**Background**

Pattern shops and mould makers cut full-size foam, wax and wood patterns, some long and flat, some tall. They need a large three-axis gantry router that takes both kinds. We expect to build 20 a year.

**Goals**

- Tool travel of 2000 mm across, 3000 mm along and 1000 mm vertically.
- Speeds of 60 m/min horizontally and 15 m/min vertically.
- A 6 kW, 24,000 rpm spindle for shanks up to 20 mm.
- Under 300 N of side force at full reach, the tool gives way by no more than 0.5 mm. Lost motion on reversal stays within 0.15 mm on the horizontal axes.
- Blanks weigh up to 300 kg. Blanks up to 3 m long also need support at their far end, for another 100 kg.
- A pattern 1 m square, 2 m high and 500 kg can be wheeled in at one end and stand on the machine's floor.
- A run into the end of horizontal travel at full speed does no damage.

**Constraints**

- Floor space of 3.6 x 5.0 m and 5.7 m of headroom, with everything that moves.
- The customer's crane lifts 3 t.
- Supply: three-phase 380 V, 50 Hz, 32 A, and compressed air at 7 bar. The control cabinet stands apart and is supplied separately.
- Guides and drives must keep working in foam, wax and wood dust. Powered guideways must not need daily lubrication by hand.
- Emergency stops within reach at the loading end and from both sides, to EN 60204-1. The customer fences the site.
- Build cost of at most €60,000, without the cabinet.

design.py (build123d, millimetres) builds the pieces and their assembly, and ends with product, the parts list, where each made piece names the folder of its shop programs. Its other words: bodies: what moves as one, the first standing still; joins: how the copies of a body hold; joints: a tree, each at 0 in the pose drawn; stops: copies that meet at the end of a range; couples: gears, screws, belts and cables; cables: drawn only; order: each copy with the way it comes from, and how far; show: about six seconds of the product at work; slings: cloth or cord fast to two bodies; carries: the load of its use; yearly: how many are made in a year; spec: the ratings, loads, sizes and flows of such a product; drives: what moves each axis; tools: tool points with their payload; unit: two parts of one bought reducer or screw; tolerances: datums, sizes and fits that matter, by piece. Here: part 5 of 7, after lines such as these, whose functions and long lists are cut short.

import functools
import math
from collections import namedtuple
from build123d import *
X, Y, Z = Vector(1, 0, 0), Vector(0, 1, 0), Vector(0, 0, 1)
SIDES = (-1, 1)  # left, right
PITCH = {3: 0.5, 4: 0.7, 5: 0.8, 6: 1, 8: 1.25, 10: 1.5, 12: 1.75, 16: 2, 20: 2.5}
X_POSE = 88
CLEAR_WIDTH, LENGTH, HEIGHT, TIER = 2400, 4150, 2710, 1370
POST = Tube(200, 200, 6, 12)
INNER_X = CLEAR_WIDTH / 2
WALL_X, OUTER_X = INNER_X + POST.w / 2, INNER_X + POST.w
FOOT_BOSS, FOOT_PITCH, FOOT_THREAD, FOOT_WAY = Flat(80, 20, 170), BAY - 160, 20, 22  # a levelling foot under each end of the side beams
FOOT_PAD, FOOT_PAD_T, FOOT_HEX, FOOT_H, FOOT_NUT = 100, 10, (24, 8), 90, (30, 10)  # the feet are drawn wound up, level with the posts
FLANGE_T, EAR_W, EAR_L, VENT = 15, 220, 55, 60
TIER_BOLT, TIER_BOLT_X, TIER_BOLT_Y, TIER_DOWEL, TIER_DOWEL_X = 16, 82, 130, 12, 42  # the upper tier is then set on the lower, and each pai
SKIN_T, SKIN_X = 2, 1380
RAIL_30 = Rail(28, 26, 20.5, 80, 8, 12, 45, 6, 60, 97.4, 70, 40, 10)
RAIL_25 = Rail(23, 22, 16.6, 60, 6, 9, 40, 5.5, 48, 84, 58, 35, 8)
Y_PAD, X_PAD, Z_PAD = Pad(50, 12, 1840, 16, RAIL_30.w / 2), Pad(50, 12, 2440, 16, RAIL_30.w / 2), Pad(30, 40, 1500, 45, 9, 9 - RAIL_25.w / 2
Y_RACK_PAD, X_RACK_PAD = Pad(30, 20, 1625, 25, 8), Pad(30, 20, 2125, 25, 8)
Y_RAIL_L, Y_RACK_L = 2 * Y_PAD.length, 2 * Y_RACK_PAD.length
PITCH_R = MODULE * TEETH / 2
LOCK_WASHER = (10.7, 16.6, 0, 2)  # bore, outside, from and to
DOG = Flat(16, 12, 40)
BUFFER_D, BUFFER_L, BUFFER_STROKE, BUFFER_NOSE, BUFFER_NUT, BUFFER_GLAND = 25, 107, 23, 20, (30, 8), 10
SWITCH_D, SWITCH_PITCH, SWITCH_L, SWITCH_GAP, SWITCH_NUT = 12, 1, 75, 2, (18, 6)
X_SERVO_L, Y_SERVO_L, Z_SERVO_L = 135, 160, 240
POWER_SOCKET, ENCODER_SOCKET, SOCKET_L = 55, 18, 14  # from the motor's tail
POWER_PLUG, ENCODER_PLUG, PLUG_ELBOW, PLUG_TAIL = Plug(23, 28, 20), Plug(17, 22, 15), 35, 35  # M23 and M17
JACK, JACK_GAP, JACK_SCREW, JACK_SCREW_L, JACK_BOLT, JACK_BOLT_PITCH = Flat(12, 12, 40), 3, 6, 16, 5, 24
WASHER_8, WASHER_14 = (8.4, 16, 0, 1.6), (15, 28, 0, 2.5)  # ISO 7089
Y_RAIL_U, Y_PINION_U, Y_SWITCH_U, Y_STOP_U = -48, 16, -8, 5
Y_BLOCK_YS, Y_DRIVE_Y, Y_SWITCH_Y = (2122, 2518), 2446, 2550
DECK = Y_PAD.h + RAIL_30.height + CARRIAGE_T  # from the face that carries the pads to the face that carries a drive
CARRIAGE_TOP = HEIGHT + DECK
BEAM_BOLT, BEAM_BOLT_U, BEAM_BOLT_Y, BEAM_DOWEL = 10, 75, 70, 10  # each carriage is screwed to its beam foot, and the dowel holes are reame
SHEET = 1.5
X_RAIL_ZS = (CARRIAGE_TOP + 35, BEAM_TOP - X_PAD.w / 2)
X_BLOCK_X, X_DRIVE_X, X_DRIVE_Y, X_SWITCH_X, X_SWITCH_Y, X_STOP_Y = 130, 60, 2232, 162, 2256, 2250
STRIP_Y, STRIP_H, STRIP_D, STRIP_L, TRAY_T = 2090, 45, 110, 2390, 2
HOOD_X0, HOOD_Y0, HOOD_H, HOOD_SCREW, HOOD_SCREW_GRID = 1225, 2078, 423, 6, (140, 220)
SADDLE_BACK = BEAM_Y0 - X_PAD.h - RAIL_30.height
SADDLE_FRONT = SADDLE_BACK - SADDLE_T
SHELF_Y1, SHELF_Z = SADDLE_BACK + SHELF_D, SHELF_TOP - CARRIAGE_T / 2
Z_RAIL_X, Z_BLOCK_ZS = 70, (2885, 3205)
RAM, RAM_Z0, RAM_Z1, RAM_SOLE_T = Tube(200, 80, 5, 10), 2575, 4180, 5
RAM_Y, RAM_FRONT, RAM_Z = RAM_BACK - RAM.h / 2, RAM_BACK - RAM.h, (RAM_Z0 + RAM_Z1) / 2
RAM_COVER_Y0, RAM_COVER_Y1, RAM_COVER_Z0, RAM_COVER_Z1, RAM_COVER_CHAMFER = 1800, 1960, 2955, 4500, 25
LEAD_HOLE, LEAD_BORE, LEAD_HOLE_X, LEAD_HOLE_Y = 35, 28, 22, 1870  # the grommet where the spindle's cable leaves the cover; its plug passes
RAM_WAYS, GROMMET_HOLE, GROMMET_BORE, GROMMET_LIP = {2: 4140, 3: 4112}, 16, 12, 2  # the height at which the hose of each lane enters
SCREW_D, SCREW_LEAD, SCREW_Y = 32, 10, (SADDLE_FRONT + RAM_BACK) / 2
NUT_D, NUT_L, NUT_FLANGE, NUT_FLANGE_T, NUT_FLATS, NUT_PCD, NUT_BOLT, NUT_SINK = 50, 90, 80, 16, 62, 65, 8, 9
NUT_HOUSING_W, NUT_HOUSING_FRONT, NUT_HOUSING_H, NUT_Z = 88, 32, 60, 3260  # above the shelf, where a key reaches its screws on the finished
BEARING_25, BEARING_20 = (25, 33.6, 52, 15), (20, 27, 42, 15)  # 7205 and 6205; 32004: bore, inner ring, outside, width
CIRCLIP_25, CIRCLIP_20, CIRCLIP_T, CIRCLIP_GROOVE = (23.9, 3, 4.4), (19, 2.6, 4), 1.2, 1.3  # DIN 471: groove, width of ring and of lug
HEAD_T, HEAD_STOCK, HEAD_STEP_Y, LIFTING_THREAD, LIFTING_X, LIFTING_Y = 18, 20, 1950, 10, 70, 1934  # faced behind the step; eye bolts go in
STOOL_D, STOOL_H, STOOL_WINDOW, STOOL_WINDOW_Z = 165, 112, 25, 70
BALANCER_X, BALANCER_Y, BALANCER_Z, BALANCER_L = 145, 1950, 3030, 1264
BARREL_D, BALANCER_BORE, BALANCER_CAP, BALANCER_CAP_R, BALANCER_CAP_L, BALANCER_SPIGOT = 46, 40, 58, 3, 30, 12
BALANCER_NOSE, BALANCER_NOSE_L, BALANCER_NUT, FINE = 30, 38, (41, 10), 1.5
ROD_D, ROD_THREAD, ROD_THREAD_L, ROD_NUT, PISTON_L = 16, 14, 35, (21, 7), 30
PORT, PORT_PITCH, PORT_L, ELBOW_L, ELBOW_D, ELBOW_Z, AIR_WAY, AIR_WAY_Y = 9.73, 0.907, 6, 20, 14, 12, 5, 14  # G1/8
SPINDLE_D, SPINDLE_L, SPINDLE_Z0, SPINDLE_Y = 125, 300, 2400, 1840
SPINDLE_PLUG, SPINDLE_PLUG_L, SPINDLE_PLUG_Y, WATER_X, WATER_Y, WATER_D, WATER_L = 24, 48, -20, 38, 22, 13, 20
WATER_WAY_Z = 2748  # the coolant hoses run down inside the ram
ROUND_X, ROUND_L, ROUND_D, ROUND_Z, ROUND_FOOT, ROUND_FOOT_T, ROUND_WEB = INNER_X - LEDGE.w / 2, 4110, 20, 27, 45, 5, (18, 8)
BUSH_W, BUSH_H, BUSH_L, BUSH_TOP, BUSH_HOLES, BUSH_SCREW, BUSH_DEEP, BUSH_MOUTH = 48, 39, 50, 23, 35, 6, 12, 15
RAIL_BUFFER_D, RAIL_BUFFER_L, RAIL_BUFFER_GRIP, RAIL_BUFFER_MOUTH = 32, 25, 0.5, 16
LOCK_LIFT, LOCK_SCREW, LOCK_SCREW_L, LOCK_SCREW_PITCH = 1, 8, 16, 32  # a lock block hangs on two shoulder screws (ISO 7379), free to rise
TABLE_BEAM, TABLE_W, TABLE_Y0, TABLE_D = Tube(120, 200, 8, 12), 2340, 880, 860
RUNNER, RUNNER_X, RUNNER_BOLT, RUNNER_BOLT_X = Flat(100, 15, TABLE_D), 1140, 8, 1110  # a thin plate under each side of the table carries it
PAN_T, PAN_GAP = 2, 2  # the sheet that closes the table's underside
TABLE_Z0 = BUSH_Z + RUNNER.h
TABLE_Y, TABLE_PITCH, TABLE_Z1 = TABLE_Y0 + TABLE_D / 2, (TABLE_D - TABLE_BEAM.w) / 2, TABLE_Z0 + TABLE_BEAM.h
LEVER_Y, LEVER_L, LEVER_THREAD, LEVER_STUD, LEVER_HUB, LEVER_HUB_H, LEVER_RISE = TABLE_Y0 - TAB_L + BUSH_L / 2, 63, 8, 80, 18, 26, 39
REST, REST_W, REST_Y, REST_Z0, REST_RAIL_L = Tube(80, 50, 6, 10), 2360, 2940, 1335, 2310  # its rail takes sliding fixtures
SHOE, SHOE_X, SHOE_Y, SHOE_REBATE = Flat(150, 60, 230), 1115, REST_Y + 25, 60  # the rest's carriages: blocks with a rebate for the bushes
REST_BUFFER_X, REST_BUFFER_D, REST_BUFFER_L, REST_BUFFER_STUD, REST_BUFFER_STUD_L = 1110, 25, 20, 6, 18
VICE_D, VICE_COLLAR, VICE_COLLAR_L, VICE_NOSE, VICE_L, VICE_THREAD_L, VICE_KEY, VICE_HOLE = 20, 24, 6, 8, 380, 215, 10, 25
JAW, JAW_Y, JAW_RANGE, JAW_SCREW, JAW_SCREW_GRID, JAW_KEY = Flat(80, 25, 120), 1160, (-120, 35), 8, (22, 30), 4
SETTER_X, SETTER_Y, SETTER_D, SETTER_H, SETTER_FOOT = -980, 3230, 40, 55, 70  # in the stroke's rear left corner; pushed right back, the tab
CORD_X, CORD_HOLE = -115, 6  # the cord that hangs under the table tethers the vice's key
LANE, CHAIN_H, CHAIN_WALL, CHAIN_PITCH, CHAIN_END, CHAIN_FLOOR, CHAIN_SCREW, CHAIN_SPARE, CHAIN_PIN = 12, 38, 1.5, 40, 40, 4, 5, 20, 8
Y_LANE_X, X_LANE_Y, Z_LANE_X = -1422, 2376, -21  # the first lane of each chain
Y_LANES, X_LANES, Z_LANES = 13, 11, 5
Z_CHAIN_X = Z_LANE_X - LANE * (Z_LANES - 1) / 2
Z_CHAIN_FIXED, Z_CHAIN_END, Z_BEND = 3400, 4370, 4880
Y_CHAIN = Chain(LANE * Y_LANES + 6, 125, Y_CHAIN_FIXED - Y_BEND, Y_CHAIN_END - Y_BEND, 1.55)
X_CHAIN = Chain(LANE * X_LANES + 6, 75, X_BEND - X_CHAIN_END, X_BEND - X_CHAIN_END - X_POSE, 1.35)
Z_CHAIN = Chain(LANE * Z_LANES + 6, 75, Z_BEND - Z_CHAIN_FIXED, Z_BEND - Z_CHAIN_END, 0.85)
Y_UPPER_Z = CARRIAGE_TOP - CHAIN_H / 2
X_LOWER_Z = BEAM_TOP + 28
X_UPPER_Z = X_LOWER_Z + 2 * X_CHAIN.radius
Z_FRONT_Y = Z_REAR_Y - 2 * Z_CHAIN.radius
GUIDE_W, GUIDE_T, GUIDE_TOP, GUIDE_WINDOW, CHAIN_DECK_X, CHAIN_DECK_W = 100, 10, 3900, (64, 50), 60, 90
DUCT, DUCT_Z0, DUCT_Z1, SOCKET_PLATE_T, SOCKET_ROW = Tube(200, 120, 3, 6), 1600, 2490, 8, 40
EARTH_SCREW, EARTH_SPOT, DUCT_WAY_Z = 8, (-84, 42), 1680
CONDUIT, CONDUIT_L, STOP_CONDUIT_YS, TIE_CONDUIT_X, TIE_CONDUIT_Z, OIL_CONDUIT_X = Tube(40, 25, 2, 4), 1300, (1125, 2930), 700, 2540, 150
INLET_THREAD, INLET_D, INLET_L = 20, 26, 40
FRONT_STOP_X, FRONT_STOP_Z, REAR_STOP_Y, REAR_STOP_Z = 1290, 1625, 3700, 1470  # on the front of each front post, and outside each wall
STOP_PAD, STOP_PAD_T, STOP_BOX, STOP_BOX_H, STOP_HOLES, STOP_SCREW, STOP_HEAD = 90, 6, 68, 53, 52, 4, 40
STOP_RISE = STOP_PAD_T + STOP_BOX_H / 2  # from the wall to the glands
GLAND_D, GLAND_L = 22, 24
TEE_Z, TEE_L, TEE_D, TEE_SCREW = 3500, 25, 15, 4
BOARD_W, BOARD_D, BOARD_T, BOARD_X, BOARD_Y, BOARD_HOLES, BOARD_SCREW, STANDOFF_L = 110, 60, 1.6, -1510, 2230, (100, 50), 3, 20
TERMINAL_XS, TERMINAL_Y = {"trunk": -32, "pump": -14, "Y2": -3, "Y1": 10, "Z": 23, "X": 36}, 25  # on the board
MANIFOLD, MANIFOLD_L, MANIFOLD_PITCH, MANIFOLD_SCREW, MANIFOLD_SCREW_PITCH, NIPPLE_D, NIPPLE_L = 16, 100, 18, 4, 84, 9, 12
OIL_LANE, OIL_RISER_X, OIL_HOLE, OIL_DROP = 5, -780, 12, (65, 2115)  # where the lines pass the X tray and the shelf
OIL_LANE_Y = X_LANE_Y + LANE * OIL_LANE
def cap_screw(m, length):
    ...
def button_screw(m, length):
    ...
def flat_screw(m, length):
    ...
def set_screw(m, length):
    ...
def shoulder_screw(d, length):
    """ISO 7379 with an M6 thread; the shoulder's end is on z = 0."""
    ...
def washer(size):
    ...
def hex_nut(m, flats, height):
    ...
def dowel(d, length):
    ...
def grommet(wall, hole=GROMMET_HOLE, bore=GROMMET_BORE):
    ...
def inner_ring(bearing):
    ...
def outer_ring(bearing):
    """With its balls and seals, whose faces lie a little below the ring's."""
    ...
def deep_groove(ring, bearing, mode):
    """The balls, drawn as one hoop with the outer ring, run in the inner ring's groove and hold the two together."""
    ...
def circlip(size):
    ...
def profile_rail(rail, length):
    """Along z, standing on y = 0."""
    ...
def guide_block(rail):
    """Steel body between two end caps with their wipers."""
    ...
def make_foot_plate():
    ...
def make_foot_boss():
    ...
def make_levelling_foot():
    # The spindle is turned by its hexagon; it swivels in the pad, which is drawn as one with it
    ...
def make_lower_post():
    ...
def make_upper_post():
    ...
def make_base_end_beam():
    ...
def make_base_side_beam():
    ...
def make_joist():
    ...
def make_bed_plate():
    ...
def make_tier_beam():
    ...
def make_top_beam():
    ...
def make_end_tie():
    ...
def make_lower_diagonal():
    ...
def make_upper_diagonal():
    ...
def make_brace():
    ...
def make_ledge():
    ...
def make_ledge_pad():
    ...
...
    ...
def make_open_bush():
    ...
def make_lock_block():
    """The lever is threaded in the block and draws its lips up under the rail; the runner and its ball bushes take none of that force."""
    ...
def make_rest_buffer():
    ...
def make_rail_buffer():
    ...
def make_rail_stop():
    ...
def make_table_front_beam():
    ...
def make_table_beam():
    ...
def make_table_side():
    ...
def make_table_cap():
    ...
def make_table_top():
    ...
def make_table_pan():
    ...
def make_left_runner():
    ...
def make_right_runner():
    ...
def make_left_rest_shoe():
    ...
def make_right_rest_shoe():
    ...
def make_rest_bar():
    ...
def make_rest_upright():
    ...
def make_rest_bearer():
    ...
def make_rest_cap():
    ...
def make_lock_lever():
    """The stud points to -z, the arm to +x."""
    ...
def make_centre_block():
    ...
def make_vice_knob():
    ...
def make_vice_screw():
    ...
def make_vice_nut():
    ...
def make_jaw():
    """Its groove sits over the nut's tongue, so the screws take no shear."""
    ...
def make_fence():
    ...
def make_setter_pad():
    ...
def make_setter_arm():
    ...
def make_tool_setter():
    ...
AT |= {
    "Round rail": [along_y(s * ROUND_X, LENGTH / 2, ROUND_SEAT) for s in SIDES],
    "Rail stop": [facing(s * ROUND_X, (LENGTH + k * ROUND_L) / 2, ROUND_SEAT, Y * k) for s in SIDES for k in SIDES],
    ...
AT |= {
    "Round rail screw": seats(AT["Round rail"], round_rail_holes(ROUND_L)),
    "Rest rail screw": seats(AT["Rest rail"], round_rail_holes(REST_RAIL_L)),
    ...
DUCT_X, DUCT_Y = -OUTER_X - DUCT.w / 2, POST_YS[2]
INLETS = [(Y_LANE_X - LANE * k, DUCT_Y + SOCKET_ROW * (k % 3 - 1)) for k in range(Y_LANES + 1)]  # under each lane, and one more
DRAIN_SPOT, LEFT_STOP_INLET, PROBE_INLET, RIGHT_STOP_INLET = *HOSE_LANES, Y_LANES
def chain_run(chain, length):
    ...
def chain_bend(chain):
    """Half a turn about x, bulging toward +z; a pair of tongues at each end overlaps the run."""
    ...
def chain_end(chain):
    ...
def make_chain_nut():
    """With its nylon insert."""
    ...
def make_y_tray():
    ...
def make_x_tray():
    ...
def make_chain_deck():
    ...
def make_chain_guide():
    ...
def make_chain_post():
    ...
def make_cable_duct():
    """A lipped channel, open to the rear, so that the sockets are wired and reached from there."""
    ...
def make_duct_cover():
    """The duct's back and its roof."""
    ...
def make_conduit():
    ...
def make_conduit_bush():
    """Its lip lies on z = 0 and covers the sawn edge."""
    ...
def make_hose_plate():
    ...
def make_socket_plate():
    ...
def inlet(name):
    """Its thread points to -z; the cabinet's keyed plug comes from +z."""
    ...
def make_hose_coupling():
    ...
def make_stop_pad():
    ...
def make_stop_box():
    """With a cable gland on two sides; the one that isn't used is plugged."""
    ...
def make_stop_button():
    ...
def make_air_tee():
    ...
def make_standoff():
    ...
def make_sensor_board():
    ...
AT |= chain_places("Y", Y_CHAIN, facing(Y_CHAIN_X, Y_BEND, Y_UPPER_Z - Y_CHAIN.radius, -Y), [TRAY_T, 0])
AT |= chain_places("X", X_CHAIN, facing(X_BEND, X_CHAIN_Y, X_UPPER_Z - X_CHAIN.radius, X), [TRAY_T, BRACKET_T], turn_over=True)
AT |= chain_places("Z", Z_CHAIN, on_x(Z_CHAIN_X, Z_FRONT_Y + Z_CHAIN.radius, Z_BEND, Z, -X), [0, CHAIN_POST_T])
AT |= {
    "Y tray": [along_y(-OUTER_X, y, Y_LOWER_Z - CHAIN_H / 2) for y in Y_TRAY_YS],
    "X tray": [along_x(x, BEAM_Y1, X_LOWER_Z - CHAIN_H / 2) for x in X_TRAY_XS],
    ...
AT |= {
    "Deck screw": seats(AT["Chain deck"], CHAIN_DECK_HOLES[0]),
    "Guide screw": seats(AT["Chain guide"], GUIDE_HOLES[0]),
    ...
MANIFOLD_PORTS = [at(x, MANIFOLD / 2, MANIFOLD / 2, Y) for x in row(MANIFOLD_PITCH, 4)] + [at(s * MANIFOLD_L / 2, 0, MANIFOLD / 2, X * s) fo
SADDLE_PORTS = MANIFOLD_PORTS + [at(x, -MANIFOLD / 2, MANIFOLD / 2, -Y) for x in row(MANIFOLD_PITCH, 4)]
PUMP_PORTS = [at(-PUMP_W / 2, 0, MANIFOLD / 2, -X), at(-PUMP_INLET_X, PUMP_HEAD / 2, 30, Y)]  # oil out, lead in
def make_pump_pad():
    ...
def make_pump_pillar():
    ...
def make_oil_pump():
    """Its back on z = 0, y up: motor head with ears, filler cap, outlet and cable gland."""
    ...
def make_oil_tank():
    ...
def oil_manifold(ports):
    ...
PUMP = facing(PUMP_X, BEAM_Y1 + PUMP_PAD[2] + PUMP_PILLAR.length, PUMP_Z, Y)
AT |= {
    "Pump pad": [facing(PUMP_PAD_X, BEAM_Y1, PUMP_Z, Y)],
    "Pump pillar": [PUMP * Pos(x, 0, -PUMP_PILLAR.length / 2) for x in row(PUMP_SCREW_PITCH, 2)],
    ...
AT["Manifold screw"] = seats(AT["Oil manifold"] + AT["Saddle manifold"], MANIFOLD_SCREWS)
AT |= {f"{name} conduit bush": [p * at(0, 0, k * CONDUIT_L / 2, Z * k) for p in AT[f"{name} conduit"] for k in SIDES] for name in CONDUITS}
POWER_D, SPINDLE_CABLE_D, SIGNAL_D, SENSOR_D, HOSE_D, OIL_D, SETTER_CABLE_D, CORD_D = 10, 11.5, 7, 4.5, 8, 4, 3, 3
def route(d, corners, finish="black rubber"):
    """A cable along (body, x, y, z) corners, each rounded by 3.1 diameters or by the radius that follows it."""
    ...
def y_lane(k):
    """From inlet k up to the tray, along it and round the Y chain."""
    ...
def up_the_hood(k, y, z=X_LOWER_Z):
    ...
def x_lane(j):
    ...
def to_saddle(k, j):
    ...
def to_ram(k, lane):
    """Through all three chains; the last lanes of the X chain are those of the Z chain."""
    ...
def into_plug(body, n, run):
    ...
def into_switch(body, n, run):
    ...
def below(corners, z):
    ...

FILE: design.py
def spindle_cable():
    """Past the motor stool and down inside the cover: it is laid in with its plug on."""
    lane, side, x, z = X_POSE + Z_LANE_X - LANE * 4, X_POSE - (RAM.w + STOOL_D) / 4, X_POSE + LEAD_HOLE_X, RAM_Z1 + HEAD_STOCK + 12
    plug = SPINDLE_Z0 + SPINDLE_L + SPINDLE_PLUG_L
    return to_ram(5, 4) + [("ram", lane, Z_FRONT_Y, z + 110), ("ram", side, Z_FRONT_Y, z + 50), ("ram", side, Z_FRONT_Y, z), ("ram", side, LEAD_HOLE_Y, z),
                           ("ram", side, LEAD_HOLE_Y, RAM_COVER_Z0 + 400), ("ram", x, LEAD_HOLE_Y, RAM_COVER_Z0 + 100), ("ram", x, LEAD_HOLE_Y, RAM_COVER_Z0 - 70, 200),
                           ("ram", X_POSE, SPINDLE_Y + SPINDLE_PLUG_Y, plug + 30, 80), ("ram", X_POSE, SPINDLE_Y + SPINDLE_PLUG_Y, plug)]


def coolant_hose(k, lane, s):
    """Through a grommet in the ram's back, down inside it, and out at its front."""
    way, z, x, y = X_POSE + Z_LANE_X - LANE * lane, RAM_WAYS[lane], X_POSE + s * WATER_X, SPINDLE_Y + WATER_Y
    return to_ram(k, lane) + [("ram", way, Z_FRONT_Y, z), ("ram", way, RAM_Y, z), ("ram", way, RAM_Y, RAM_COVER_Z0 + 400), ("ram", x, RAM_Y, RAM_COVER_Z0),
                              ("ram", x, RAM_Y, WATER_WAY_Z), ("ram", x, y, WATER_WAY_Z), ("ram", x, y, SPINDLE_Z0 + SPINDLE_L + WATER_L)]


def from_board(terminal, y, rise=0):
    """From a terminal of the sensor board back to the lane at y."""
    x = BOARD_X + TERMINAL_XS[terminal]
    over = [("bridge", x, BOARD_Y + 70, X_LOWER_Z), ("bridge", x, BOARD_Y + 110, X_LOWER_Z + rise)] if rise else []
    return [("bridge", x, BOARD_Y + TERMINAL_Y, X_LOWER_Z), *over, ("bridge", x, y, X_LOWER_Z + rise)]


def air_hose(s):
    x, y = X_POSE + s * BALANCER_X, BALANCER_Y + BALANCER_CAP / 2 + ELBOW_Z
    bow, port = X_POSE + s * (SADDLE_EDGE + 3), BALANCER_Z + BALANCER_CAP_L / 2 + ELBOW_L
    return [("saddle", X_POSE + Z_CHAIN_X + s * TEE_L, TEE_Y, TEE_Z), ("saddle", bow, TEE_Y, TEE_Z, 60), ("saddle", bow, y, TEE_Z, 120), ("saddle", bow, y, port + 150, 200), ("saddle", x, y, port + 30, 60), ("saddle", x, y, port)]


TEE_Y, SPARE_Y = SHELF_Y1 + GUIDE_T + TEE_D / 2, X_LANE_Y + LANE * X_LANES + 6  # the right motor's cables lie beside the X chain
STOP_X, STOP_EDGE = OUTER_X + STOP_RISE, STOP_BOX / 2 + GLAND_L
X_SWITCH_END, Z_SWITCH_END = into_switch("saddle", 2, 130), into_switch("saddle", 3, 25)
Z_POWER_END, Z_ENCODER_END = below(into_plug("ram", 6, 55), Z_CHAIN_END - 105), below(into_plug("ram", 7, 80), Z_CHAIN_END - 85)
X_POWER_END, X_ENCODER_END = into_plug("saddle", 4, 34), into_plug("saddle", 5, 24)
COIL_X, COIL_Y, COIL_Z = CORD_X + 35, TABLE_BEAM_YS[1], TABLE_Z0 - PAN_T - 19  # the spare cord hangs in a coil


def rising(j, end):
    """Out of X lane j, upward, then forward to a motor's plug."""
    _, x, _, z = end[0]
    return [("saddle", x, X_LANE_Y + LANE * j, X_UPPER_Z), ("saddle", x, X_LANE_Y + LANE * j, z)] + end


def nipple(body, part, port):
    return (body, *(part * port * Pos(0, 0, NIPPLE_L)).position)


def by_axes(start, *moves):
    """Corners from start on, one axis at a time: ("x", 120) runs on until x is 120."""
    corners = [start]
    for axis, value in moves:
        corners.append(tuple(value if k == " xyz".index(axis) else v for k, v in enumerate(corners[-1])))
    return corners

def oil_lines():
    """From the pump to the four Y blocks, and through the X chain to the eight blocks of the saddle and the ball nut."""
    bridge = [nipple("bridge", AT["Oil manifold"][0], port) for port in MANIFOLD_PORTS]
    saddle = [nipple("saddle", AT["Saddle manifold"][0], port) for port in SADDLE_PORTS]
    outlet, over, face = nipple("bridge", PUMP, PUMP_PORTS[0]), NUT_Z + NUT_FLANGE_T / 2, SADDLE_FRONT - 8
    lines = [by_axes(outlet, ("x", (outlet[1] + bridge[4][1]) / 2), ("y", bridge[4][2]), ("x", bridge[4][1]))]
    for port, (s, y), z in zip(bridge, [(s, y) for s in SIDES for y in Y_BLOCK_YS], (30, 20, 20, 30)):
        lines.append(by_axes(port, ("z", CARRIAGE_TOP + z), ("x", s * (INNER_X - 36 + z)), ("z", HEIGHT + DECK / 2), ("y", y), ("x", s * (WALL_X + Y_RAIL_U - RAIL_30.block_w / 2))))
    chain = x_lane(OIL_LANE)
    lines.append(by_axes(bridge[5], ("x", OIL_RISER_X), ("y", OIL_LANE_Y), ("z", X_LOWER_Z)) + chain[:-1]
                 + by_axes(chain[-1], ("x", X_POSE + 8), ("z", saddle[4][3]), ("x", saddle[4][1]), ("y", saddle[4][2])))
    # down through the shelf to the X blocks; the right pair crosses ahead of the drive plate
    for port, s, z, dx in zip(saddle[3::-1], (-1, -1, 1, 1), X_RAIL_ZS[::-1] + X_RAIL_ZS, (-3, 3, -3, 3)):
        crossing = [("x", X_POSE - 45 + dx), ("y", SADDLE_BACK + 45 + dx)] if s > 0 else []
        lines.append(by_axes(port, *crossing, ("x", X_POSE + s * OIL_DROP[0] + dx), ("y", OIL_DROP[1]), ("z", z), ("x", X_POSE + s * (X_BLOCK_X - RAIL_30.block_l / 2))))
    # over the saddle's top to the Z blocks; the lines to the lower pair pass outside the upper
    for port, s, block, rise in zip(saddle[6:], (-1, -1, 1, 1), (1, 0, 1, 0), (10, 10, 24, 17)):
        x, beside = X_POSE + s * Z_RAIL_X, X_POSE + s * (Z_RAIL_X + RAIL_25.block_w / 2 + 10)
        start = [("x", port[1] - 15), ("z", over + rise)] + ([("y", SADDLE_BACK + rise)] if s > 0 else [])
        way = [("x", x), ("y", face)] if block else [("x", beside), ("y", face), ("z", ARM_Z + 60), ("x", x)]
        lines.append(by_axes(port, *start, *way, ("z", Z_BLOCK_ZS[block] + RAIL_25.block_l / 2)))
    lines.append(by_axes(saddle[5], ("y", saddle[5][2] - 15), ("z", over), ("x", X_POSE), ("y", SCREW_Y + NUT_FLATS / 2)))
    return [route(OIL_D, line, "white plastic") for line in lines]


def into_duct(k):
    return ("x", INLETS[k][0]), ("y", INLETS[k][1]), ("z", DUCT_Z0)


def stop_leads():
    """Each wall's two buttons are in series; the right wall's lead crosses behind the rear tie."""
    left, right = (("cage", s * STOP_X, REAR_STOP_Y + STOP_EDGE, REAR_STOP_Z) for s in SIDES)
    x, y = INLETS[RIGHT_STOP_INLET]
    lines = [by_axes(("cage", s * (FRONT_STOP_X + STOP_EDGE), -STOP_RISE, FRONT_STOP_Z), ("x", s * STOP_X), ("z", REAR_STOP_Z), ("y", REAR_STOP_Y - STOP_EDGE)) for s in SIDES]
    lines.append(by_axes(left, ("y", DUCT_Y - DUCT.h + 10), ("z", DUCT_WAY_Z), *into_duct(LEFT_STOP_INLET)))
    lines.append(by_axes(right, ("y", LENGTH + CONDUIT.w / 2), ("z", TIE_CONDUIT_Z), ("x", DUCT_X - DUCT.w / 2 - 30), ("y", y), ("z", DUCT_WAY_Z), ("x", x), ("z", DUCT_Z0)))
    return [route(SIGNAL_D, line) for line in lines]


PUMP_LEAD, PUMP_GLAND = from_board("pump", OIL_LANE_Y, 30), nipple("bridge", PUMP, PUMP_PORTS[1])
CABLES = [
    *oil_lines(),
    route(SENSOR_D, PUMP_LEAD[:-1] + by_axes(PUMP_LEAD[-1], ("x", PUMP_GLAND[1]), ("z", PUMP_GLAND[3] + 30), ("y", PUMP_GLAND[2]), ("z", PUMP_GLAND[3]))),
    route(POWER_D, y_lane(0) + below(into_plug("bridge", 0, 40), Y_UPPER_Z)),  # left Y motor
    route(SIGNAL_D, y_lane(1) + [("bridge", INLETS[1][0], SPARE_Y + 20, Y_UPPER_Z)] + into_plug("bridge", 1, 55)),
    route(POWER_D, up_the_hood(2, SPARE_Y + 11) + below(into_plug("bridge", 2, SPARE_Y + 11 - Y_DRIVE_Y - PLUG_TAIL), X_LOWER_Z)),  # right Y motor
    route(SIGNAL_D, up_the_hood(12, SPARE_Y) + below(into_plug("bridge", 3, SPARE_Y - Y_DRIVE_Y - PLUG_TAIL), X_LOWER_Z)),
    route(POWER_D, to_saddle(3, 4) + rising(4, X_POWER_END)),  # X motor
    route(SIGNAL_D, to_saddle(11, 2) + rising(2, X_ENCODER_END)),
    route(POWER_D, to_ram(4, 1) + [("ram", X_POSE + Z_LANE_X - LANE, Z_FRONT_Y, Z_POWER_END[0][3])] + Z_POWER_END),  # Z motor and brake
    route(SIGNAL_D, to_ram(9, 0) + [("ram", X_POSE + Z_LANE_X, Z_FRONT_Y, Z_ENCODER_END[0][3])] + Z_ENCODER_END),
    route(SPINDLE_CABLE_D, spindle_cable()),
    *[route(HOSE_D, coolant_hose(k, lane, s), "white plastic") for k, lane, s in ((6, 3, -1), (7, 2, 1))],  # coolant, in and out
    route(HOSE_D, to_saddle(8, 3) + by_axes(("saddle", X_POSE + 16, X_LANE_Y + 3 * LANE, X_UPPER_Z), ("z", X_UPPER_Z + 55), ("y", TEE_Y), ("x", X_POSE + Z_CHAIN_X), ("z", TEE_Z - TEE_L))),  # air
    *[route(HOSE_D, air_hose(s)) for s in SIDES],
    route(SIGNAL_D, y_lane(10) + below(from_board("trunk", X_LANE_Y)[::-1], Y_UPPER_Z)),  # 24 V, the oiler's output and the four switch signals
    route(SENSOR_D, from_board("Y1", Y_SWITCH_Y, 14) + into_switch("bridge", 0, X_LOWER_Z + 14 - HEIGHT - DOG.h - SWITCH_GAP - SWITCH_L - 8)),
    route(SENSOR_D, from_board("Y2", SPARE_Y + 6, 22) + [("bridge", HOOD_X0, SPARE_Y + 6, X_LOWER_Z + 22)]
          + into_switch("bridge", 1, X_LOWER_Z + 22 - HEIGHT - DOG.h - SWITCH_GAP - SWITCH_L - 8)),
    route(SENSOR_D, from_board("X", X_LANE_Y) + x_lane(0) + [("saddle", X_POSE + 25, X_LANE_Y, X_UPPER_Z), ("saddle", X_POSE + 25, X_LANE_Y, X_SWITCH_END[0][3]),
                                                           ("saddle", X_SWITCH_END[0][1], X_LANE_Y, X_SWITCH_END[0][3])] + X_SWITCH_END),
    route(SENSOR_D, from_board("Z", X_LANE_Y + LANE) + x_lane(1) + [("saddle", X_POSE + 25, X_LANE_Y + LANE, X_UPPER_Z), ("saddle", X_POSE + 25, X_LANE_Y + LANE, X_SWITCH_END[0][3]),
                                                                  ("saddle", Z_SWITCH_END[0][1], X_LANE_Y + LANE, X_SWITCH_END[0][3])] + below(Z_SWITCH_END, X_SWITCH_END[0][3])),
    *stop_leads(),
    route(SETTER_CABLE_D, by_axes(("cage", SETTER_X - SETTER_D / 2, SETTER_Y, SETTER_Z + 25), ("x", SETTER_X - SETTER_FOOT), ("z", SETTER_Z + 3), ("x", 40 - SKIN_X),
                                  ("y", LENGTH - POST.h - 2 * STOP_RISE), ("z", FRONT_STOP_Z), ("y", LENGTH - POST.h - STOP_RISE), *into_duct(PROBE_INLET))),
    route(CORD_D, [("table", CORD_X, COIL_Y, TABLE_Z0 + TABLE_BEAM.wall),
                   *[("table", COIL_X + x, COIL_Y - 3 * k, COIL_Z + z, 14) for k, (x, z) in enumerate(((-35, -16), (30, -16), (30, 16), (-31, 16), (-31, -16), (40, -16)))],
                   ("table", COIL_X + 40, COIL_Y - 20, COIL_Z - 90, 60), ("table", COIL_X - 5, COIL_Y - 20, COIL_Z - 160, 60), ("table", COIL_X, COIL_Y - 20, COIL_Z - 220)]),
]


def placed(piece, name):
    return [place * piece for place in AT[name]]


if __name__ == "__main__":
    assembly = Compound(children=[
        *placed(make_foot_plate(), "Foot plate"),  # Foot plate
        *placed(make_lower_post(), "Lower post"),  # Lower post
        *placed(make_upper_post(), "Upper post"),  # Upper post
        *placed(make_base_end_beam(), "Base end beam"),  # Base end beam
        *placed(make_base_side_beam(), "Base side beam"),  # Base side beam
        *placed(make_foot_boss(), "Foot boss"),  # Foot boss
        *placed(make_levelling_foot(), "Levelling foot"),  # Levelling foot
        *placed(hex_nut(FOOT_THREAD, *FOOT_NUT), "Foot nut"),  # Foot nut
        *placed(make_joist(), "Joist"),  # Joist
        *placed(make_bed_plate(), "Bed plate"),  # Bed plate
        *placed(make_tier_beam(), "Lower tier beam"),  # Lower tier beam
        *placed(make_tier_beam(), "Upper tier beam"),  # Upper tier beam
        *placed(make_top_beam(), "Top beam"),  # Top beam
        *placed(make_end_tie(), "End tie"),  # End tie
        *placed(make_lower_diagonal(), "Lower diagonal"),  # Lower diagonal
        *placed(make_upper_diagonal(), "Upper diagonal"),  # Upper diagonal
        *placed(make_brace(), "End brace"),  # End brace
        *placed(make_brace(), "Knee brace"),  # Knee brace
        *placed(make_ledge(), "Ledge"),  # Ledge
        *placed(make_ledge_pad(), "Ledge pad"),  # Ledge pad
        *placed(make_ledge_cap(), "Ledge cap"),  # Ledge cap
        *placed(make_ledge_prop(), "Ledge prop"),  # Ledge prop
        *placed(make_tier_flange(), "Lower flange"),  # Lower flange
        *placed(make_tier_flange(), "Upper flange"),  # Upper flange
        *placed(make_flange_gusset(), "Lower gusset"),  # Lower gusset
        *placed(make_flange_gusset(), "Upper gusset"),  # Upper gusset
        *placed(make_lower_skin(), "Lower skin"),  # Lower skin
        *placed(make_upper_skin(), "Upper skin"),  # Upper skin
        *placed(make_skin_band(), "Lower skin band"),  # Lower skin band
        *placed(make_skin_band(), "Upper skin band"),  # Upper skin band
        *placed(make_lower_skin_rib(), "Lower skin rib"),  # Lower skin rib
        *placed(make_upper_skin_rib(), "Upper skin rib"),  # Upper skin rib
        *placed(cap_screw(16, 50), "Tier bolt"),  # Tier bolt
        *placed(hex_nut(TIER_BOLT, 24, 14.8), "Tier nut"),  # Tier nut
        *placed(dowel(TIER_DOWEL, 2 * FLANGE_T), "Tier dowel"),  # Tier dowel
        *placed(make_y_rail_pad(), "Y rail pad"),  # Y rail pad
        *placed(make_y_rack_pad(), "Y rack pad"),  # Y rack pad
        *placed(make_limit_dog(), "Y dog"),  # Y dog
        *placed(make_stop_block(), "Y stop block"),  # Y stop block
        *placed(make_wall_end_plate(), "Wall end plate"),  # Wall end plate
        *placed(profile_rail(RAIL_30, Y_RAIL_L), "Y rail"),  # Y rail
        *placed(guide_block(RAIL_30), "Y block"),  # Y block
        *placed(cap_screw(8, 25), "Y rail screw"),  # Y rail screw
        *placed(rack(Y_RACK_L), "Y rack"),  # Y rack
        *placed(cap_screw(6, 30), "Y rack screw"),  # Y rack screw
        *placed(make_buffer(), "Y buffer"),  # Y buffer
        *placed(make_buffer_plunger(), "Y buffer plunger"),  # Y buffer plunger
        *placed(hex_nut(BUFFER_D, *BUFFER_NUT), "Y buffer nut"),  # Y buffer nut
        *placed(make_end_cover(), "End cover"),  # End cover
        *placed(make_end_cover_lid(), "End cover lid"),  # End cover lid
        *placed(button_screw(4, 8), "End cover screw"),  # End cover screw
        *placed(make_left_front_bellows(), "Left front bellows"),  # Left front bellows
        *placed(make_right_front_bellows(), "Right front bellows"),  # Right front bellows
        *placed(make_rear_bellows(), "Rear bellows"),  # Rear bellows
        *placed(make_y_bellows_frame(), "Wall bellows frame"),  # Wall bellows frame
        *placed(make_y_bellows_frame(), "Carriage bellows frame"),  # Carriage bellows frame
        *placed(button_screw(5, 16), "Wall frame screw"),  # Wall frame screw
        *placed(button_screw(5, 10), "Apron frame screw"),  # Apron frame screw
        *placed(make_left_carriage(), "Left carriage"),  # Left carriage
        *placed(make_right_carriage(), "Right carriage"),  # Right carriage
        *placed(make_carriage_apron(), "Carriage apron"),  # Carriage apron
        *placed(button_screw(6, 16), "Apron screw"),  # Apron screw
        *placed(cap_screw(8, 20), "Y block screw"),  # Y block screw
        *placed(cap_screw(10, 20), "Beam screw"),  # Beam screw
        *placed(dowel(BEAM_DOWEL, 30), "Beam dowel"),  # Beam dowel
        *placed(make_beam_sole(), "Beam sole"),  # Beam sole
        *placed(make_beam_foot(), "Beam foot"),  # Beam foot
        *placed(make_beam_top(), "Beam top"),  # Beam top
        *placed(make_beam_web(), "Beam web"),  # Beam web
        *placed(make_beam_rib(), "Beam rib"),  # Beam rib
        *placed(make_beam_cap(), "Beam cap"),  # Beam cap
        *placed(make_x_rail_pad(), "X rail pad"),  # X rail pad
        *placed(make_x_rack_pad(), "X rack pad"),  # X rack pad
        *placed(make_limit_dog(), "X dog"),  # X dog
        *placed(make_rack_guard(), "Rack guard"),  # Rack guard
        *placed(make_stop_block(), "X stop block"),  # X stop block
        *placed(make_bridge_strip(), "Bridge strip"),  # Bridge strip
        *placed(make_bellows_anchor(), "Bellows anchor"),  # Bellows anchor
        *placed(profile_rail(RAIL_30, X_PAD.length), "X rail"),  # X rail
        *placed(guide_block(RAIL_30), "X block"),  # X block
        *placed(cap_screw(8, 25), "X rail screw"),  # X rail screw
        *placed(rack(X_RACK_PAD.length), "X rack"),  # X rack
        *placed(cap_screw(6, 30), "X rack screw"),  # X rack screw
        *placed(make_buffer(), "X buffer"),  # X buffer
        *placed(make_buffer_plunger(), "X buffer plunger"),  # X buffer plunger
        *placed(hex_nut(BUFFER_D, *BUFFER_NUT), "X buffer nut"),  # X buffer nut
        *placed(make_left_bellows(), "Left bellows"),  # Left bellows
        *placed(make_right_bellows(), "Right bellows"),  # Right bellows
        *placed(make_x_bellows_frame(), "Anchor bellows frame"),  # Anchor bellows frame
        *placed(make_x_bellows_frame(), "Saddle bellows frame"),  # Saddle bellows frame
        *placed(button_screw(5, 10), "Anchor frame screw"),  # Anchor frame screw
        *placed(button_screw(5, 10), "Cheek frame screw"),  # Cheek frame screw
        *placed(make_hood(), "Hood"),  # Hood
        *placed(make_hood_end(), "Hood end"),  # Hood end
        *placed(make_hood_wall(), "Hood wall"),  # Hood wall
        *placed(button_screw(6, 10), "Hood screw"),  # Hood screw
        *placed(make_drive_plate(), "Drive plate"),  # Drive plate
        *placed(washer(WASHER_8), "Drive washer"),  # Drive washer
        *placed(cap_screw(8, 25), "Drive plate screw"),  # Drive plate screw
        *placed(make_jack_block(), "Jack block"),  # Jack block
        *placed(cap_screw(5, 20), "Jack block screw"),  # Jack block screw
        *placed(set_screw(JACK_SCREW, JACK_SCREW_L), "Jack screw"),  # Jack screw
        *placed(make_reducer_housing(), "Reducer housing"),  # Reducer housing
        *placed(make_reducer_output(), "Reducer output"),  # Reducer output
        *placed(make_reducer_input(), "Reducer input"),  # Reducer input
        *placed(cap_screw(8, 25), "Reducer screw"),  # Reducer screw
        *placed(make_pinion(), "Y pinion"),  # Y pinion
        *placed(make_pinion(), "X pinion"),  # X pinion
        *placed(make_pinion_washer(), "Pinion washer"),  # Pinion washer
        *placed(washer(LOCK_WASHER), "Lock washer"),  # Lock washer
        *placed(cap_screw(10, 25), "Pinion screw"),  # Pinion screw
        *placed(servo(Y_SERVO_L), "Y servo"),  # Y servo
        *placed(rotor(Y_SERVO_L), "Y rotor"),  # Y rotor
        *placed(servo(X_SERVO_L), "X servo"),  # X servo
        *placed(rotor(X_SERVO_L), "X rotor"),  # X rotor
        *placed(servo(Z_SERVO_L), "Z servo"),  # Z servo
        *placed(rotor(Z_SERVO_L), "Z rotor"),  # Z rotor
        *placed(cap_screw(8, 25), "Servo screw"),  # Servo screw
        *placed(cap_screw(8, 140), "Z servo screw"),  # Z servo screw
        *placed(angled_plug(POWER_PLUG), "Servo plug"),  # Servo plug
        *placed(angled_plug(ENCODER_PLUG), "Encoder plug"),  # Encoder plug
        *placed(make_limit_switch(), "Limit switch"),  # Limit switch
        *placed(hex_nut(SWITCH_D, *SWITCH_NUT), "Switch nut"),  # Switch nut
        *placed(make_switch_bracket(), "Switch bracket"),  # Switch bracket
        *placed(button_screw(5, 10), "Bracket screw"),  # Bracket screw
        *placed(make_saddle_plate(), "Saddle plate"),  # Saddle plate
        *placed(make_saddle_shelf(), "Saddle shelf"),  # Saddle shelf
        *placed(make_left_cheek(), "Left cheek"),  # Left cheek
        *placed(make_right_cheek(), "Right cheek"),  # Right cheek
        *placed(cap_screw(8, 25), "X block screw"),  # X block screw
        *placed(cap_screw(6, 25), "Z block screw"),  # Z block screw
        *placed(cap_screw(8, 30), "Shelf screw"),  # Shelf screw
        *placed(cap_screw(8, 30), "Saddle screw"),  # Saddle screw
        *placed(flat_screw(5, 16), "Cheek screw"),  # Cheek screw
        *placed(make_nut_housing(), "Nut housing"),  # Nut housing
        *placed(make_nut_shim(), "Nut shim"),  # Nut shim
        *placed(make_z_buffer(), "Z buffer"),  # Z buffer
        *placed(make_ball_nut(), "Ball nut"),  # Ball nut
        *placed(make_ball_screw(), "Ball screw"),  # Ball screw
        *placed(cap_screw(8, 20), "Ball nut screw"),  # Ball nut screw
        *placed(make_ram_tube(), "Ram tube"),  # Ram tube
        *placed(make_ram_sole(), "Ram sole"),  # Ram sole
        *placed(make_clamp_backing(), "Clamp backing"),  # Clamp backing
        *placed(make_tail_pad(), "Tail pad"),  # Tail pad
        *placed(make_z_rail_pad(), "Z rail pad"),  # Z rail pad
        *placed(make_limit_dog(), "Z dog"),  # Z dog
        *placed(make_head_plate(), "Head plate"),  # Head plate
        *placed(profile_rail(RAIL_25, Z_PAD.length), "Z rail"),  # Z rail
        *placed(guide_block(RAIL_25), "Z block"),  # Z block
        *placed(cap_screw(6, 25), "Z rail screw"),  # Z rail screw
        *placed(make_bearing_cartridge(), "Bearing cartridge"),  # Bearing cartridge
        *placed(make_bearing_retainer(), "Bearing retainer"),  # Bearing retainer
        *placed(make_bearing_spacer(), "Bearing spacer"),  # Bearing spacer
        *placed(cap_screw(6, 30), "Retainer screw"),  # Retainer screw
        *placed(inner_ring(BEARING_25), "Thrust inner ring"),  # Thrust inner ring
        *placed(outer_ring(BEARING_25), "Thrust outer ring"),  # Thrust outer ring
        *placed(make_lock_nut(), "Lock nut"),  # Lock nut
        *placed(make_coupling(), "Coupling"),  # Coupling
        *placed(make_motor_stool(), "Motor stool"),  # Motor stool
        *placed(make_tail_block(), "Tail block"),  # Tail block
        *placed(make_tail_shim(), "Tail shim"),  # Tail shim
        *placed(cap_screw(8, 25), "Tail block screw"),  # Tail block screw
        *placed(deep_groove(inner_ring, BEARING_25, Mode.SUBTRACT), "Tail inner ring"),  # Tail inner ring
        *placed(deep_groove(outer_ring, BEARING_25, Mode.ADD), "Tail outer ring"),  # Tail outer ring
        *placed(circlip(CIRCLIP_25), "Tail circlip"),  # Tail circlip
        *placed(make_balancer_arm(), "Balancer arm"),  # Balancer arm
        *placed(make_balancer_lug(), "Balancer lug"),  # Balancer lug
        *placed(cap_screw(5, 16), "Lug screw"),  # Lug screw
        *placed(make_balancer_head(), "Balancer head"),  # Balancer head
        *placed(make_balancer_barrel(), "Balancer barrel"),  # Balancer barrel
        *placed(make_balancer_cap(), "Balancer cap"),  # Balancer cap
        *placed(make_balancer_rod(), "Balancer rod"),  # Balancer rod
        *placed(hex_nut(BALANCER_NOSE, *BALANCER_NUT), "Balancer nut"),  # Balancer nut
        *placed(washer(WASHER_14), "Upper rod washer"),  # Upper rod washer
        *placed(washer(WASHER_14), "Lower rod washer"),  # Lower rod washer
        *placed(hex_nut(ROD_THREAD, *ROD_NUT), "Upper rod nut"),  # Upper rod nut
        *placed(hex_nut(ROD_THREAD, *ROD_NUT), "Lower rod nut"),  # Lower rod nut
        *placed(make_air_elbow(), "Air elbow"),  # Air elbow
        *placed(make_air_tee(), "Air tee"),  # Air tee
        *placed(cap_screw(4, 20), "Tee screw"),  # Tee screw
        *placed(make_ram_cover(), "Ram cover"),  # Ram cover
        *placed(make_ram_cover_top(), "Ram cover top"),  # Ram cover top
        *placed(make_ram_cover_bottom(), "Ram cover bottom"),  # Ram cover bottom
        *placed(button_screw(5, 8), "Ram cover screw"),  # Ram cover screw
        *placed(grommet(RAM.wall), "Ram grommet"),  # Ram grommet
        *placed(grommet(SHEET, LEAD_HOLE, LEAD_BORE), "Cover grommet"),  # Cover grommet
        *placed(grommet(TRAY_T), "Tray grommet"),  # Tray grommet
        *placed(grommet(DUCT.wall), "Duct grommet"),  # Duct grommet
        *placed(grommet(TRAY_T), "Hose grommet"),  # Hose grommet
        *placed(grommet(SKIN_T), "Skin grommet"),  # Skin grommet
        *placed(make_clamp_base(), "Clamp base"),  # Clamp base
        *placed(make_clamp_cap(), "Clamp cap"),  # Clamp cap
        *placed(cap_screw(8, 25), "Clamp base screw"),  # Clamp base screw
        *placed(cap_screw(8, 60), "Clamp screw"),  # Clamp screw
        *placed(make_spindle_housing(), "Spindle housing"),  # Spindle housing
        *placed(make_spindle_shaft(), "Spindle shaft"),  # Spindle shaft
        *placed(make_collet(), "Collet"),  # Collet
        *placed(make_collet_nut(), "Collet nut"),  # Collet nut
        *placed(round_rail(ROUND_L, ROUND_ENDS), "Round rail"),  # Round rail
        *placed(cap_screw(5, 10), "Round rail screw"),  # Round rail screw
        *placed(make_rail_stop(), "Rail stop"),  # Rail stop
        *placed(button_screw(6, 16), "Rail stop screw"),  # Rail stop screw
        *placed(make_rail_buffer(), "Rail buffer"),  # Rail buffer
        *placed(make_lock_block(), "Lock block"),  # Lock block
        *placed(shoulder_screw(LOCK_SCREW, LOCK_SCREW_L), "Lock screw"),  # Lock screw
        *placed(make_open_bush(), "Table bush"),  # Table bush
        *placed(make_open_bush(), "Rest bush"),  # Rest bush
        *placed(make_left_runner(), "Left runner"),  # Left runner
        *placed(make_right_runner(), "Right runner"),  # Right runner
        *placed(cap_screw(6, 16), "Runner bush screw"),  # Runner bush screw
        *placed(flat_screw(8, 25), "Runner screw"),  # Runner screw
        *placed(make_table_front_beam(), "Table front beam"),  # Table front beam
        *placed(make_table_beam(), "Table beam"),  # Table beam
        *placed(make_table_side(), "Table side"),  # Table side
        *placed(make_table_cap(), "Table cap"),  # Table cap
        *placed(make_table_pan(), "Table pan"),  # Table pan
        *placed(make_table_top(), "Table top"),  # Table top
        *placed(cap_screw(8, 16), "Table top screw"),  # Table top screw
        *placed(make_lock_lever(), "Lock lever"),  # Lock lever
        *placed(make_centre_block(), "Centre block"),  # Centre block
        *placed(cap_screw(8, 40), "Centre screw"),  # Centre screw
        *placed(make_vice_knob(), "Vice knob"),  # Vice knob
        *placed(make_vice_screw(), "Vice screw"),  # Vice screw
        *placed(inner_ring(BEARING_20), "Vice inner ring"),  # Vice inner ring
        *placed(outer_ring(BEARING_20), "Vice outer ring"),  # Vice outer ring
        *placed(circlip(CIRCLIP_20), "Vice circlip"),  # Vice circlip
        *placed(make_vice_nut(), "Vice nut"),  # Vice nut
        *placed(make_jaw(), "Jaw"),  # Jaw
        *placed(flat_screw(8, 35), "Jaw screw"),  # Jaw screw
        *placed(make_fence(), "Fence"),  # Fence
        *placed(flat_screw(8, 35), "Fence screw"),  # Fence screw
        *placed(make_setter_pad(), "Setter pad"),  # Setter pad
        *placed(make_setter_arm(), "Setter arm"),  # Setter arm
        *placed(cap_screw(6, 20), "Setter arm screw"),  # Setter arm screw
        *placed(make_tool_setter(), "Tool setter"),  # Tool setter
        *placed(cap_screw(5, 20), "Setter screw"),  # Setter screw
        *placed(make_rest_bar(), "Rest bar"),  # Rest bar
        *placed(make_rest_cap(), "Rest cap"),  # Rest cap
        *placed(make_rest_upright(), "Rest upright"),  # Rest upright
        *placed(make_rest_bearer(), "Rest bearer"),  # Rest bearer
        *placed(make_rest_cap(), "Bearer cap"),  # Bearer cap

        *placed(make_left_rest_shoe(), "Left rest shoe"),  # Left rest shoe
        *placed(make_right_rest_shoe(), "Right rest shoe"),  # Right rest shoe
        *placed(make_rest_buffer(), "Rest buffer"),  # Rest buffer
        *placed(cap_screw(6, 25), "Shoe bush screw"),  # Shoe bush screw
        *placed(cap_screw(8, 60), "Shoe screw"),  # Shoe screw
        *placed(round_rail(REST_RAIL_L), "Rest rail"),  # Rest rail
        *placed(cap_screw(5, 10), "Rest rail screw"),  # Rest rail screw
        *placed(make_cable_duct(), "Cable duct"),  # Cable duct
        *placed(make_duct_cover(), "Duct cover"),  # Duct cover
        *placed(button_screw(5, 8), "Duct cover screw"),  # Duct cover screw
        *placed(make_socket_plate(), "Socket plate"),  # Socket plate
        *placed(make_hose_plate(), "Hose plate"),  # Hose plate
        *placed(make_conduit(), "Stop conduit"),  # Stop conduit
        *placed(make_conduit(), "Tie conduit"),  # Tie conduit
        *placed(make_conduit(), "Oil conduit"),  # Oil conduit
        *placed(make_conduit_bush(), "Stop conduit bush"),  # Stop conduit bush
        *placed(make_conduit_bush(), "Tie conduit bush"),  # Tie conduit bush
        *placed(make_conduit_bush(), "Oil conduit bush"),  # Oil conduit bush
        *placed(washer(WASHER_8), "Earth washer"),  # Earth washer
        *placed(cap_screw(8, 12), "Earth screw"),  # Earth screw
        *placed(inlet("Inlet socket"), "Inlet socket"),  # Inlet socket
        *placed(inlet("Spindle inlet"), "Spindle inlet"),  # Spindle inlet
        *placed(inlet("Encoder inlet"), "Encoder inlet"),  # Encoder inlet
        *placed(inlet("Sensor inlet"), "Sensor inlet"),  # Sensor inlet
        *placed(inlet("Stop inlet"), "Stop inlet"),  # Stop inlet
        *placed(inlet("Probe inlet"), "Probe inlet"),  # Probe inlet
        *placed(make_hose_coupling(), "Hose coupling"),  # Hose coupling
        *placed(make_y_tray(), "Y tray"),  # Y tray
        *placed(make_x_tray(), "X tray"),  # X tray
        *placed(make_chain_deck(), "Chain deck"),  # Chain deck
        *placed(make_chain_guide(), "Chain guide"),  # Chain guide
        *placed(make_chain_post(), "Chain post"),  # Chain post
        *placed(button_screw(6, 12), "Deck screw"),  # Deck screw
        *placed(cap_screw(6, 20), "Guide screw"),  # Guide screw
        *placed(button_screw(6, 12), "Chain post screw"),  # Chain post screw
        *placed(chain_run(Y_CHAIN, Y_CHAIN.fixed_run), "Y chain fixed run"),  # Y chain fixed run
        *placed(chain_run(Y_CHAIN, Y_CHAIN.moving_run), "Y chain moving run"),  # Y chain moving run
        *placed(chain_bend(Y_CHAIN), "Y chain bend"),  # Y chain bend
        *placed(chain_end(Y_CHAIN), "Y chain end"),  # Y chain end
        *placed(button_screw(5, 16), "Y chain screw"),  # Y chain screw
        *placed(make_chain_nut(), "Y chain nut"),  # Y chain nut
        *placed(chain_run(X_CHAIN, X_CHAIN.fixed_run), "X chain fixed run"),  # X chain fixed run
        *placed(chain_run(X_CHAIN, X_CHAIN.moving_run), "X chain moving run"),  # X chain moving run
        *placed(chain_bend(X_CHAIN), "X chain bend"),  # X chain bend
        *placed(chain_end(X_CHAIN), "X chain end"),  # X chain end
        *placed(button_screw(5, 16), "X chain screw"),  # X chain screw
        *placed(make_chain_nut(), "X chain nut"),  # X chain nut
        *placed(chain_run(Z_CHAIN, Z_CHAIN.fixed_run), "Z chain fixed run"),  # Z chain fixed run
        *placed(chain_run(Z_CHAIN, Z_CHAIN.moving_run), "Z chain moving run"),  # Z chain moving run
        *placed(chain_bend(Z_CHAIN), "Z chain bend"),  # Z chain bend
        *placed(chain_end(Z_CHAIN), "Z chain end"),  # Z chain end
        *placed(button_screw(5, 16), "Z chain screw"),  # Z chain screw
        *placed(make_chain_nut(), "Z chain nut"),  # Z chain nut
        *placed(make_stop_pad(), "Stop pad"),  # Stop pad
        *placed(make_stop_box(), "Stop box"),  # Stop box
        *placed(make_stop_button(), "Stop button"),  # Stop button
        *placed(cap_screw(4, 12), "Stop box screw"),  # Stop box screw
        *placed(make_standoff(), "Standoff"),  # Standoff
        *placed(make_pump_pad(), "Pump pad"),  # Pump pad
        *placed(make_pump_pillar(), "Pump pillar"),  # Pump pillar
        *placed(make_oil_pump(), "Oil pump"),  # Oil pump
        *placed(make_oil_tank(), "Oil tank"),  # Oil tank
        *placed(button_screw(6, 12), "Pump screw"),  # Pump screw
        *placed(oil_manifold(MANIFOLD_PORTS), "Oil manifold"),  # Oil manifold
        *placed(oil_manifold(SADDLE_PORTS), "Saddle manifold"),  # Saddle manifold
        *placed(cap_screw(4, 25), "Manifold screw"),  # Manifold screw
        *placed(make_sensor_board(), "Sensor board"),  # Sensor board
        *placed(cap_screw(3, 6), "Board screw"),  # Board screw
    ])


# ======== The product
WHITE, BLUE, ORANGE, BLACK, BLACKENED = "#e6e7e8 paint", "#2f86c4 paint", "#e8740c fabric", "black paint", "blackened steel"
SHEET_STEEL, C45, ALUMINIUM = "steel DC01", "steel C45", "aluminium 6061-T6"


def made(folder, finish, material="mild steel S235", **more):
    return {"folder": folder, "material": material, "finish": finish, **more}


def screw(size, finish="blackened steel"):
    return {"bought": size, "finish": finish}


def bought(name, material, finish, grams, threads=None, **more):
    return {"bought": name, "material": material, "finish": finish, "grams": grams, **({"threads": threads} if threads else {}), **more}


def thread(male, d, pitch, start, end):
    return {"male": male, "d": d, "pitch": pitch, "from": list(start), "to": list(end)}


def female(*bores):
    return [thread(False, b.size, b.pitch or PITCH[b.size], p, Vector(p) - b.out * b.depth) for b in bores for p in b.points]


def socket_threads(length):
    return [thread(True, plug.thread, 1, s.position, s.position + X * SOCKET_L) for s, plug in zip(servo_sockets(length), (POWER_PLUG, ENCODER_PLUG))]


def bought_plug(name, size, grams):
    return bought(name, "zinc", "nickel", grams, [thread(False, size.thread, 1, (0, 0, 2), (0, 0, SOCKET_L))])


def bought_grommet(wall, grams, hole=GROMMET_HOLE, bore=GROMMET_BORE):
    return bought(f"rubber grommet for a {hole} mm hole, {hole} x {bore}, {wall} mm panel", "rubber", "black rubber", grams)


def chain_piece(chain, length):
    name = f"cable chain {chain.w} x {CHAIN_H}, bend radius {chain.radius}, {chain.kg_per_m} kg/m, ends with tie combs"
    return bought(name, "PA6", "black plastic", round(chain.kg_per_m * length))


def copies(name, *numbers):
    """The names of these copies of a piece, or of all of them."""
    return [f"{name}-{n}" for n in numbers or range(1, len(AT[name]) + 1)]


def every(*names):
    return [copy for name in names for copy in copies(name)]


def share(name, part, parts=2):
    """One of the equal runs of a piece's copies: 0 is the left or the fixed one."""
    count = len(AT[name]) // parts
    return copies(name)[part * count:(part + 1) * count]


def joined(a, b, count=1, how="weld"):
    """Each copy of a with the nearest copies of b."""
    return [[f"{a}-{i + 1}", f"{b}-{j + 1}", how] for i, p in enumerate(AT[a])
            for j in sorted(range(len(AT[b])), key=lambda j: (AT[b][j].position - p.position).length)[:count]]


def put(what, way=None, travel=100):
    what = copies(what) if isinstance(what, str) and what[0] != "@" else [what] if isinstance(what, str) else what
    return {"put": what, **({"from": list(way), "travel": travel} if way else {})}


def sprung(name):
    """A circlip is opened with pliers and let into its groove."""
    return {"put": copies(name), "in_place": "opened"}


def singly(name, way, travel):
    return [put([copy], way, travel) for copy in copies(name)]


def driven(name, travel=60, only=None):
    """Screws, nuts and plugs go in along their own axes: one step for each direction."""
    ways = {}
    for copy, place in zip(copies(name), AT[name]):
        if only is None or copy in only:
            ways.setdefault(tuple(round(v) for v in Plane(place).z_dir), []).append(copy)
    return [put(names, way, travel) for way, names in ways.items()]


def sided(name, way, travel):
    """The left copies come from way, the right ones from the opposite side."""
    return [put(share(name, k), way * -s, travel) for k, s in enumerate(SIDES)]


def group(name, steps, way=None, travel=100):
    return [{"group": name, "steps": steps}, put("@" + name, way, travel)]


def threaded_on(name, count, way, reach, lift):
    """Guide blocks run on over the end of their rail."""
    return [{"put": [f"{name}-{n}"], "path": [list(way * (reach - AT[name][n - 1].position.dot(way))), list(lift)]} for n in count]


Y_GUIDE, X_GUIDE, Z_GUIDE = (f"profile rail and carriages {size}, standard, {length} long" for size, length in ((30, Y_RAIL_L), (30, X_PAD.length), (25, Z_PAD.length)))
Y_RACK, X_RACK = (f"gear rack, module 2, 24 x 24, hardened and ground, {length} long" for length in (Y_RACK_L, X_RACK_PAD.length))
PINION = "spur pinion, module 2, 30 teeth, hardened and ground, bore 25 with keyway"
Y_BELLOWS, X_BELLOWS = "pleated way cover 200 x 100 with end frames", "pleated way cover 400 x 215 with end frames"
REDUCER, BALL_SCREW = "planetary reducer 5:1, 160 N m, 3 arcmin of backlash, for a 130 servo flange", "ball screw and nut 32 x 10, 47.1 kN, ends machined"
Y_MOTOR, X_MOTOR = "AC servo motor 400 V 1300 W, 8.3 N m, 17-bit encoder, thermal protector", "AC servo motor 400 V 850 W, 5.4 N m, 17-bit encoder, thermal protector"
Z_MOTOR = "AC servo motor 400 V 1300 W, 8.3 N m, 17-bit encoder, thermal protector, 24 V spring brake of 9 N m"
SPINDLE = "water-cooled spindle motor 125, 380 V 6000 W, 24000 rpm, ER32, thermal protector"
THRUST_BEARING, BALANCER = "angular contact ball bearing 7205, of a matched pair", "air cylinder 40 x 1150, round barrel and square caps with end cushions, 630 N pull at 6 bar"
ROUND_GUIDE, STOP_STATION = "supported round rail SBR20 with open linear ball bushes, 4110 long", "emergency stop station 68 x 68, 40 mm head, 2 NC, with two cable glands"
OIL_PUMP = "electric oiler for slideways, 24 V 12 W, with its 1.2 l tank"
ABSORBER, VICE_BEARING = "hydraulic safety shock absorber M25 x 1.5, stroke 23, 420 J, with its lock nut", "taper roller bearing 32004, 20 x 42 x 15"
BUFFER = bought(ABSORBER, "steel", BLACKENED, 270, [thread(True, BUFFER_D, FINE, (0, 0, BUFFER_NOSE), (0, 0, BUFFER_NOSE - BUFFER_L))])
PLUNGER = bought(ABSORBER, "steel", "chrome", 50)
BUFFER_LOCK_NUT = bought(ABSORBER, "steel", BLACKENED, 18, [thread(False, BUFFER_D, FINE, (0, 0, 0), (0, 0, BUFFER_NUT[1]))])
PLUNGERS = [(f"{axis} plunger {n}", on, f"{axis} buffer plunger-{n}", f"{axis} buffer-{n}", place)
            for axis, on in (("Y", "cage"), ("X", "bridge")) for n, place in enumerate(AT[f"{axis} buffer"], 1)]
Y_FRAME = bought(Y_BELLOWS, "steel", "black paint", 300, female(Y_FRAME_HOLES))
X_FRAME = bought(X_BELLOWS, "steel", "black paint", 670, female(X_FRAME_HOLES))
BUSH = bought(ROUND_GUIDE, "aluminium and steel", "aluminium", 200, female(BUSH_THREADS))
INLET_THREADS = [thread(True, INLET_THREAD, FINE, (0, 0, 0), (0, 0, -SOCKET_PLATE_T))]
RACK_DRIVES = (("left", "Y", "bridge", "Y pinion-1", "Y rack-1", "Y servo-1", "Y rotor-1", 1), ("right", "Y", "bridge", "Y pinion-2", "Y rack-2", "Y servo-2", "Y rotor-2", -1),
               ("X", "X", "saddle", "X pinion-1", "X rack-1", "X servo-1", "X rotor-1", -1))
DEGREES_PER_MM = math.degrees(1 / PITCH_R)
VICE_TURNS = [mm * 360 / PITCH[VICE_D] for mm in JAW_RANGE]
BUSH_REACH = ROUND_L / 2 - RAIL_BUFFER_L - BUSH_L / 2  # from the rail's middle to a lock or bush that stands at its buffer
TABLE_RANGE = (LENGTH / 2 - BUSH_REACH - LEVER_Y, SHOE_Y - SHOE.length / 2 - REST_BUFFER_L - TABLE_Y - RUNNER.length / 2)
REST_RANGE = (-TABLE_RANGE[1], LENGTH / 2 + BUSH_REACH - SHOE_Y - SHOE_BUSHES[1])
Y_CLOTHS = ["Left front bellows-1", "Rear bellows-1", "Right front bellows-1", "Rear bellows-2"]
LOCK_NAMES = [f"{side} {owner} lock" for owner in ("table", "rest") for side in ("left", "right")]


def joint(name, kind, on, place, axis, span=None, moves=None, **more):
    return {"name": name, "type": kind, "on": on, "moves": moves or name, "at": list(place.position), "axis": list(axis), **({"range": list(span)} if span else {}), **more}


def drive_parts(n):
    """What stands still on the carriage or shelf of rack drive n."""
    names = ("Drive plate", "Drive washer", "Drive plate screw", "Jack block", "Jack block screw", "Jack screw", "Reducer housing", "Reducer screw", "Servo screw")
    return [copy for name in names for copy in share(name, n - 1, 3)] + copies("Servo plug", n) + copies("Encoder plug", n)


def rack_drive_steps(n):
    """Reducer and pinion are built aside and go in as one; the jack screw sets the mesh, and then the plate is clamped."""
    name, _, _, pinion, _, motor, shaft, _ = RACK_DRIVES[n - 1]
    reducer = [put([f"Reducer {part}-{n}" for part in ("housing", "output", "input")]), put([pinion], -Z), *[put([f"{part}-{n}"], -Z) for part in ("Pinion washer", "Lock washer", "Pinion screw")]]
    return [put(copies("Jack block", n), Z), put(share("Jack block screw", n - 1, 3), Z, 60), put(copies("Drive plate", n), Z), *group(name + " drive", reducer, Z, 600),
            *[{"put": [copy], "path": [[0, 0, 40], list(aside * 80), [0, 0, 400]]} for copy, aside in zip(share("Reducer screw", n - 1, 3), (X, Y) * 2 if n == 3 else (Y, X) * 2)],
            *driven("Jack screw", 20, copies("Jack screw", n)), *[put(share(part, n - 1, 3), Z, 40) for part in ("Drive washer", "Drive plate screw")],
            put([motor, shaft], Z, 600), put(share("Servo screw", n - 1, 3), Z, 60), *plug_steps(n)]


def plug_steps(n):
    return [step for name in ("Servo plug", "Encoder plug") for step in driven(name, 30, copies(name, n))]


def buffer_steps(axis):
    """Each shock absorber is screwed into its block, and locked from behind."""
    return [step for n, place in enumerate(AT[f"{axis} buffer"], 1) for step in (
        put(copies(f"{axis} buffer", n) + copies(f"{axis} buffer plunger", n), Plane(place).z_dir, 100), put(copies(f"{axis} buffer nut", n), -Plane(place).z_dir, 40))]


def runner_steps(name, bush, screws, lock, way, travel):
    """A runner or shoe for each side, with its bushes and its lock block, is run onto its rail."""
    return [step for k, side in enumerate(("left", "right")) for step in group(f"{side} {name}", [
        put(f"{side.title()} {name}"), put(share(bush, k) + copies("Lock block", lock + k), -Z), put(share(screws, k) + share("Lock screw", lock + k - 1, 4), Z, 60)], way, travel)]


def stop_steps(*names):
    """The front pair come from the front, the rear pair from the sides."""
    paths = [[[0, -200, 0]] for s in SIDES] + [[[200 * s, 0, 0]] for s in SIDES]
    return [{"put": [f"{name}-{n}" for name in names], "path": path} for n, path in enumerate(paths, 1)]


def chain_steps(axis, *path):
    return [{"put": every(*(f"{axis} chain {part}" for part in ("fixed run", "moving run", "bend", "end"))), "path": [list(move) for move in path]},
            *driven(f"{axis} chain screw", 20), *driven(f"{axis} chain nut", 10)]
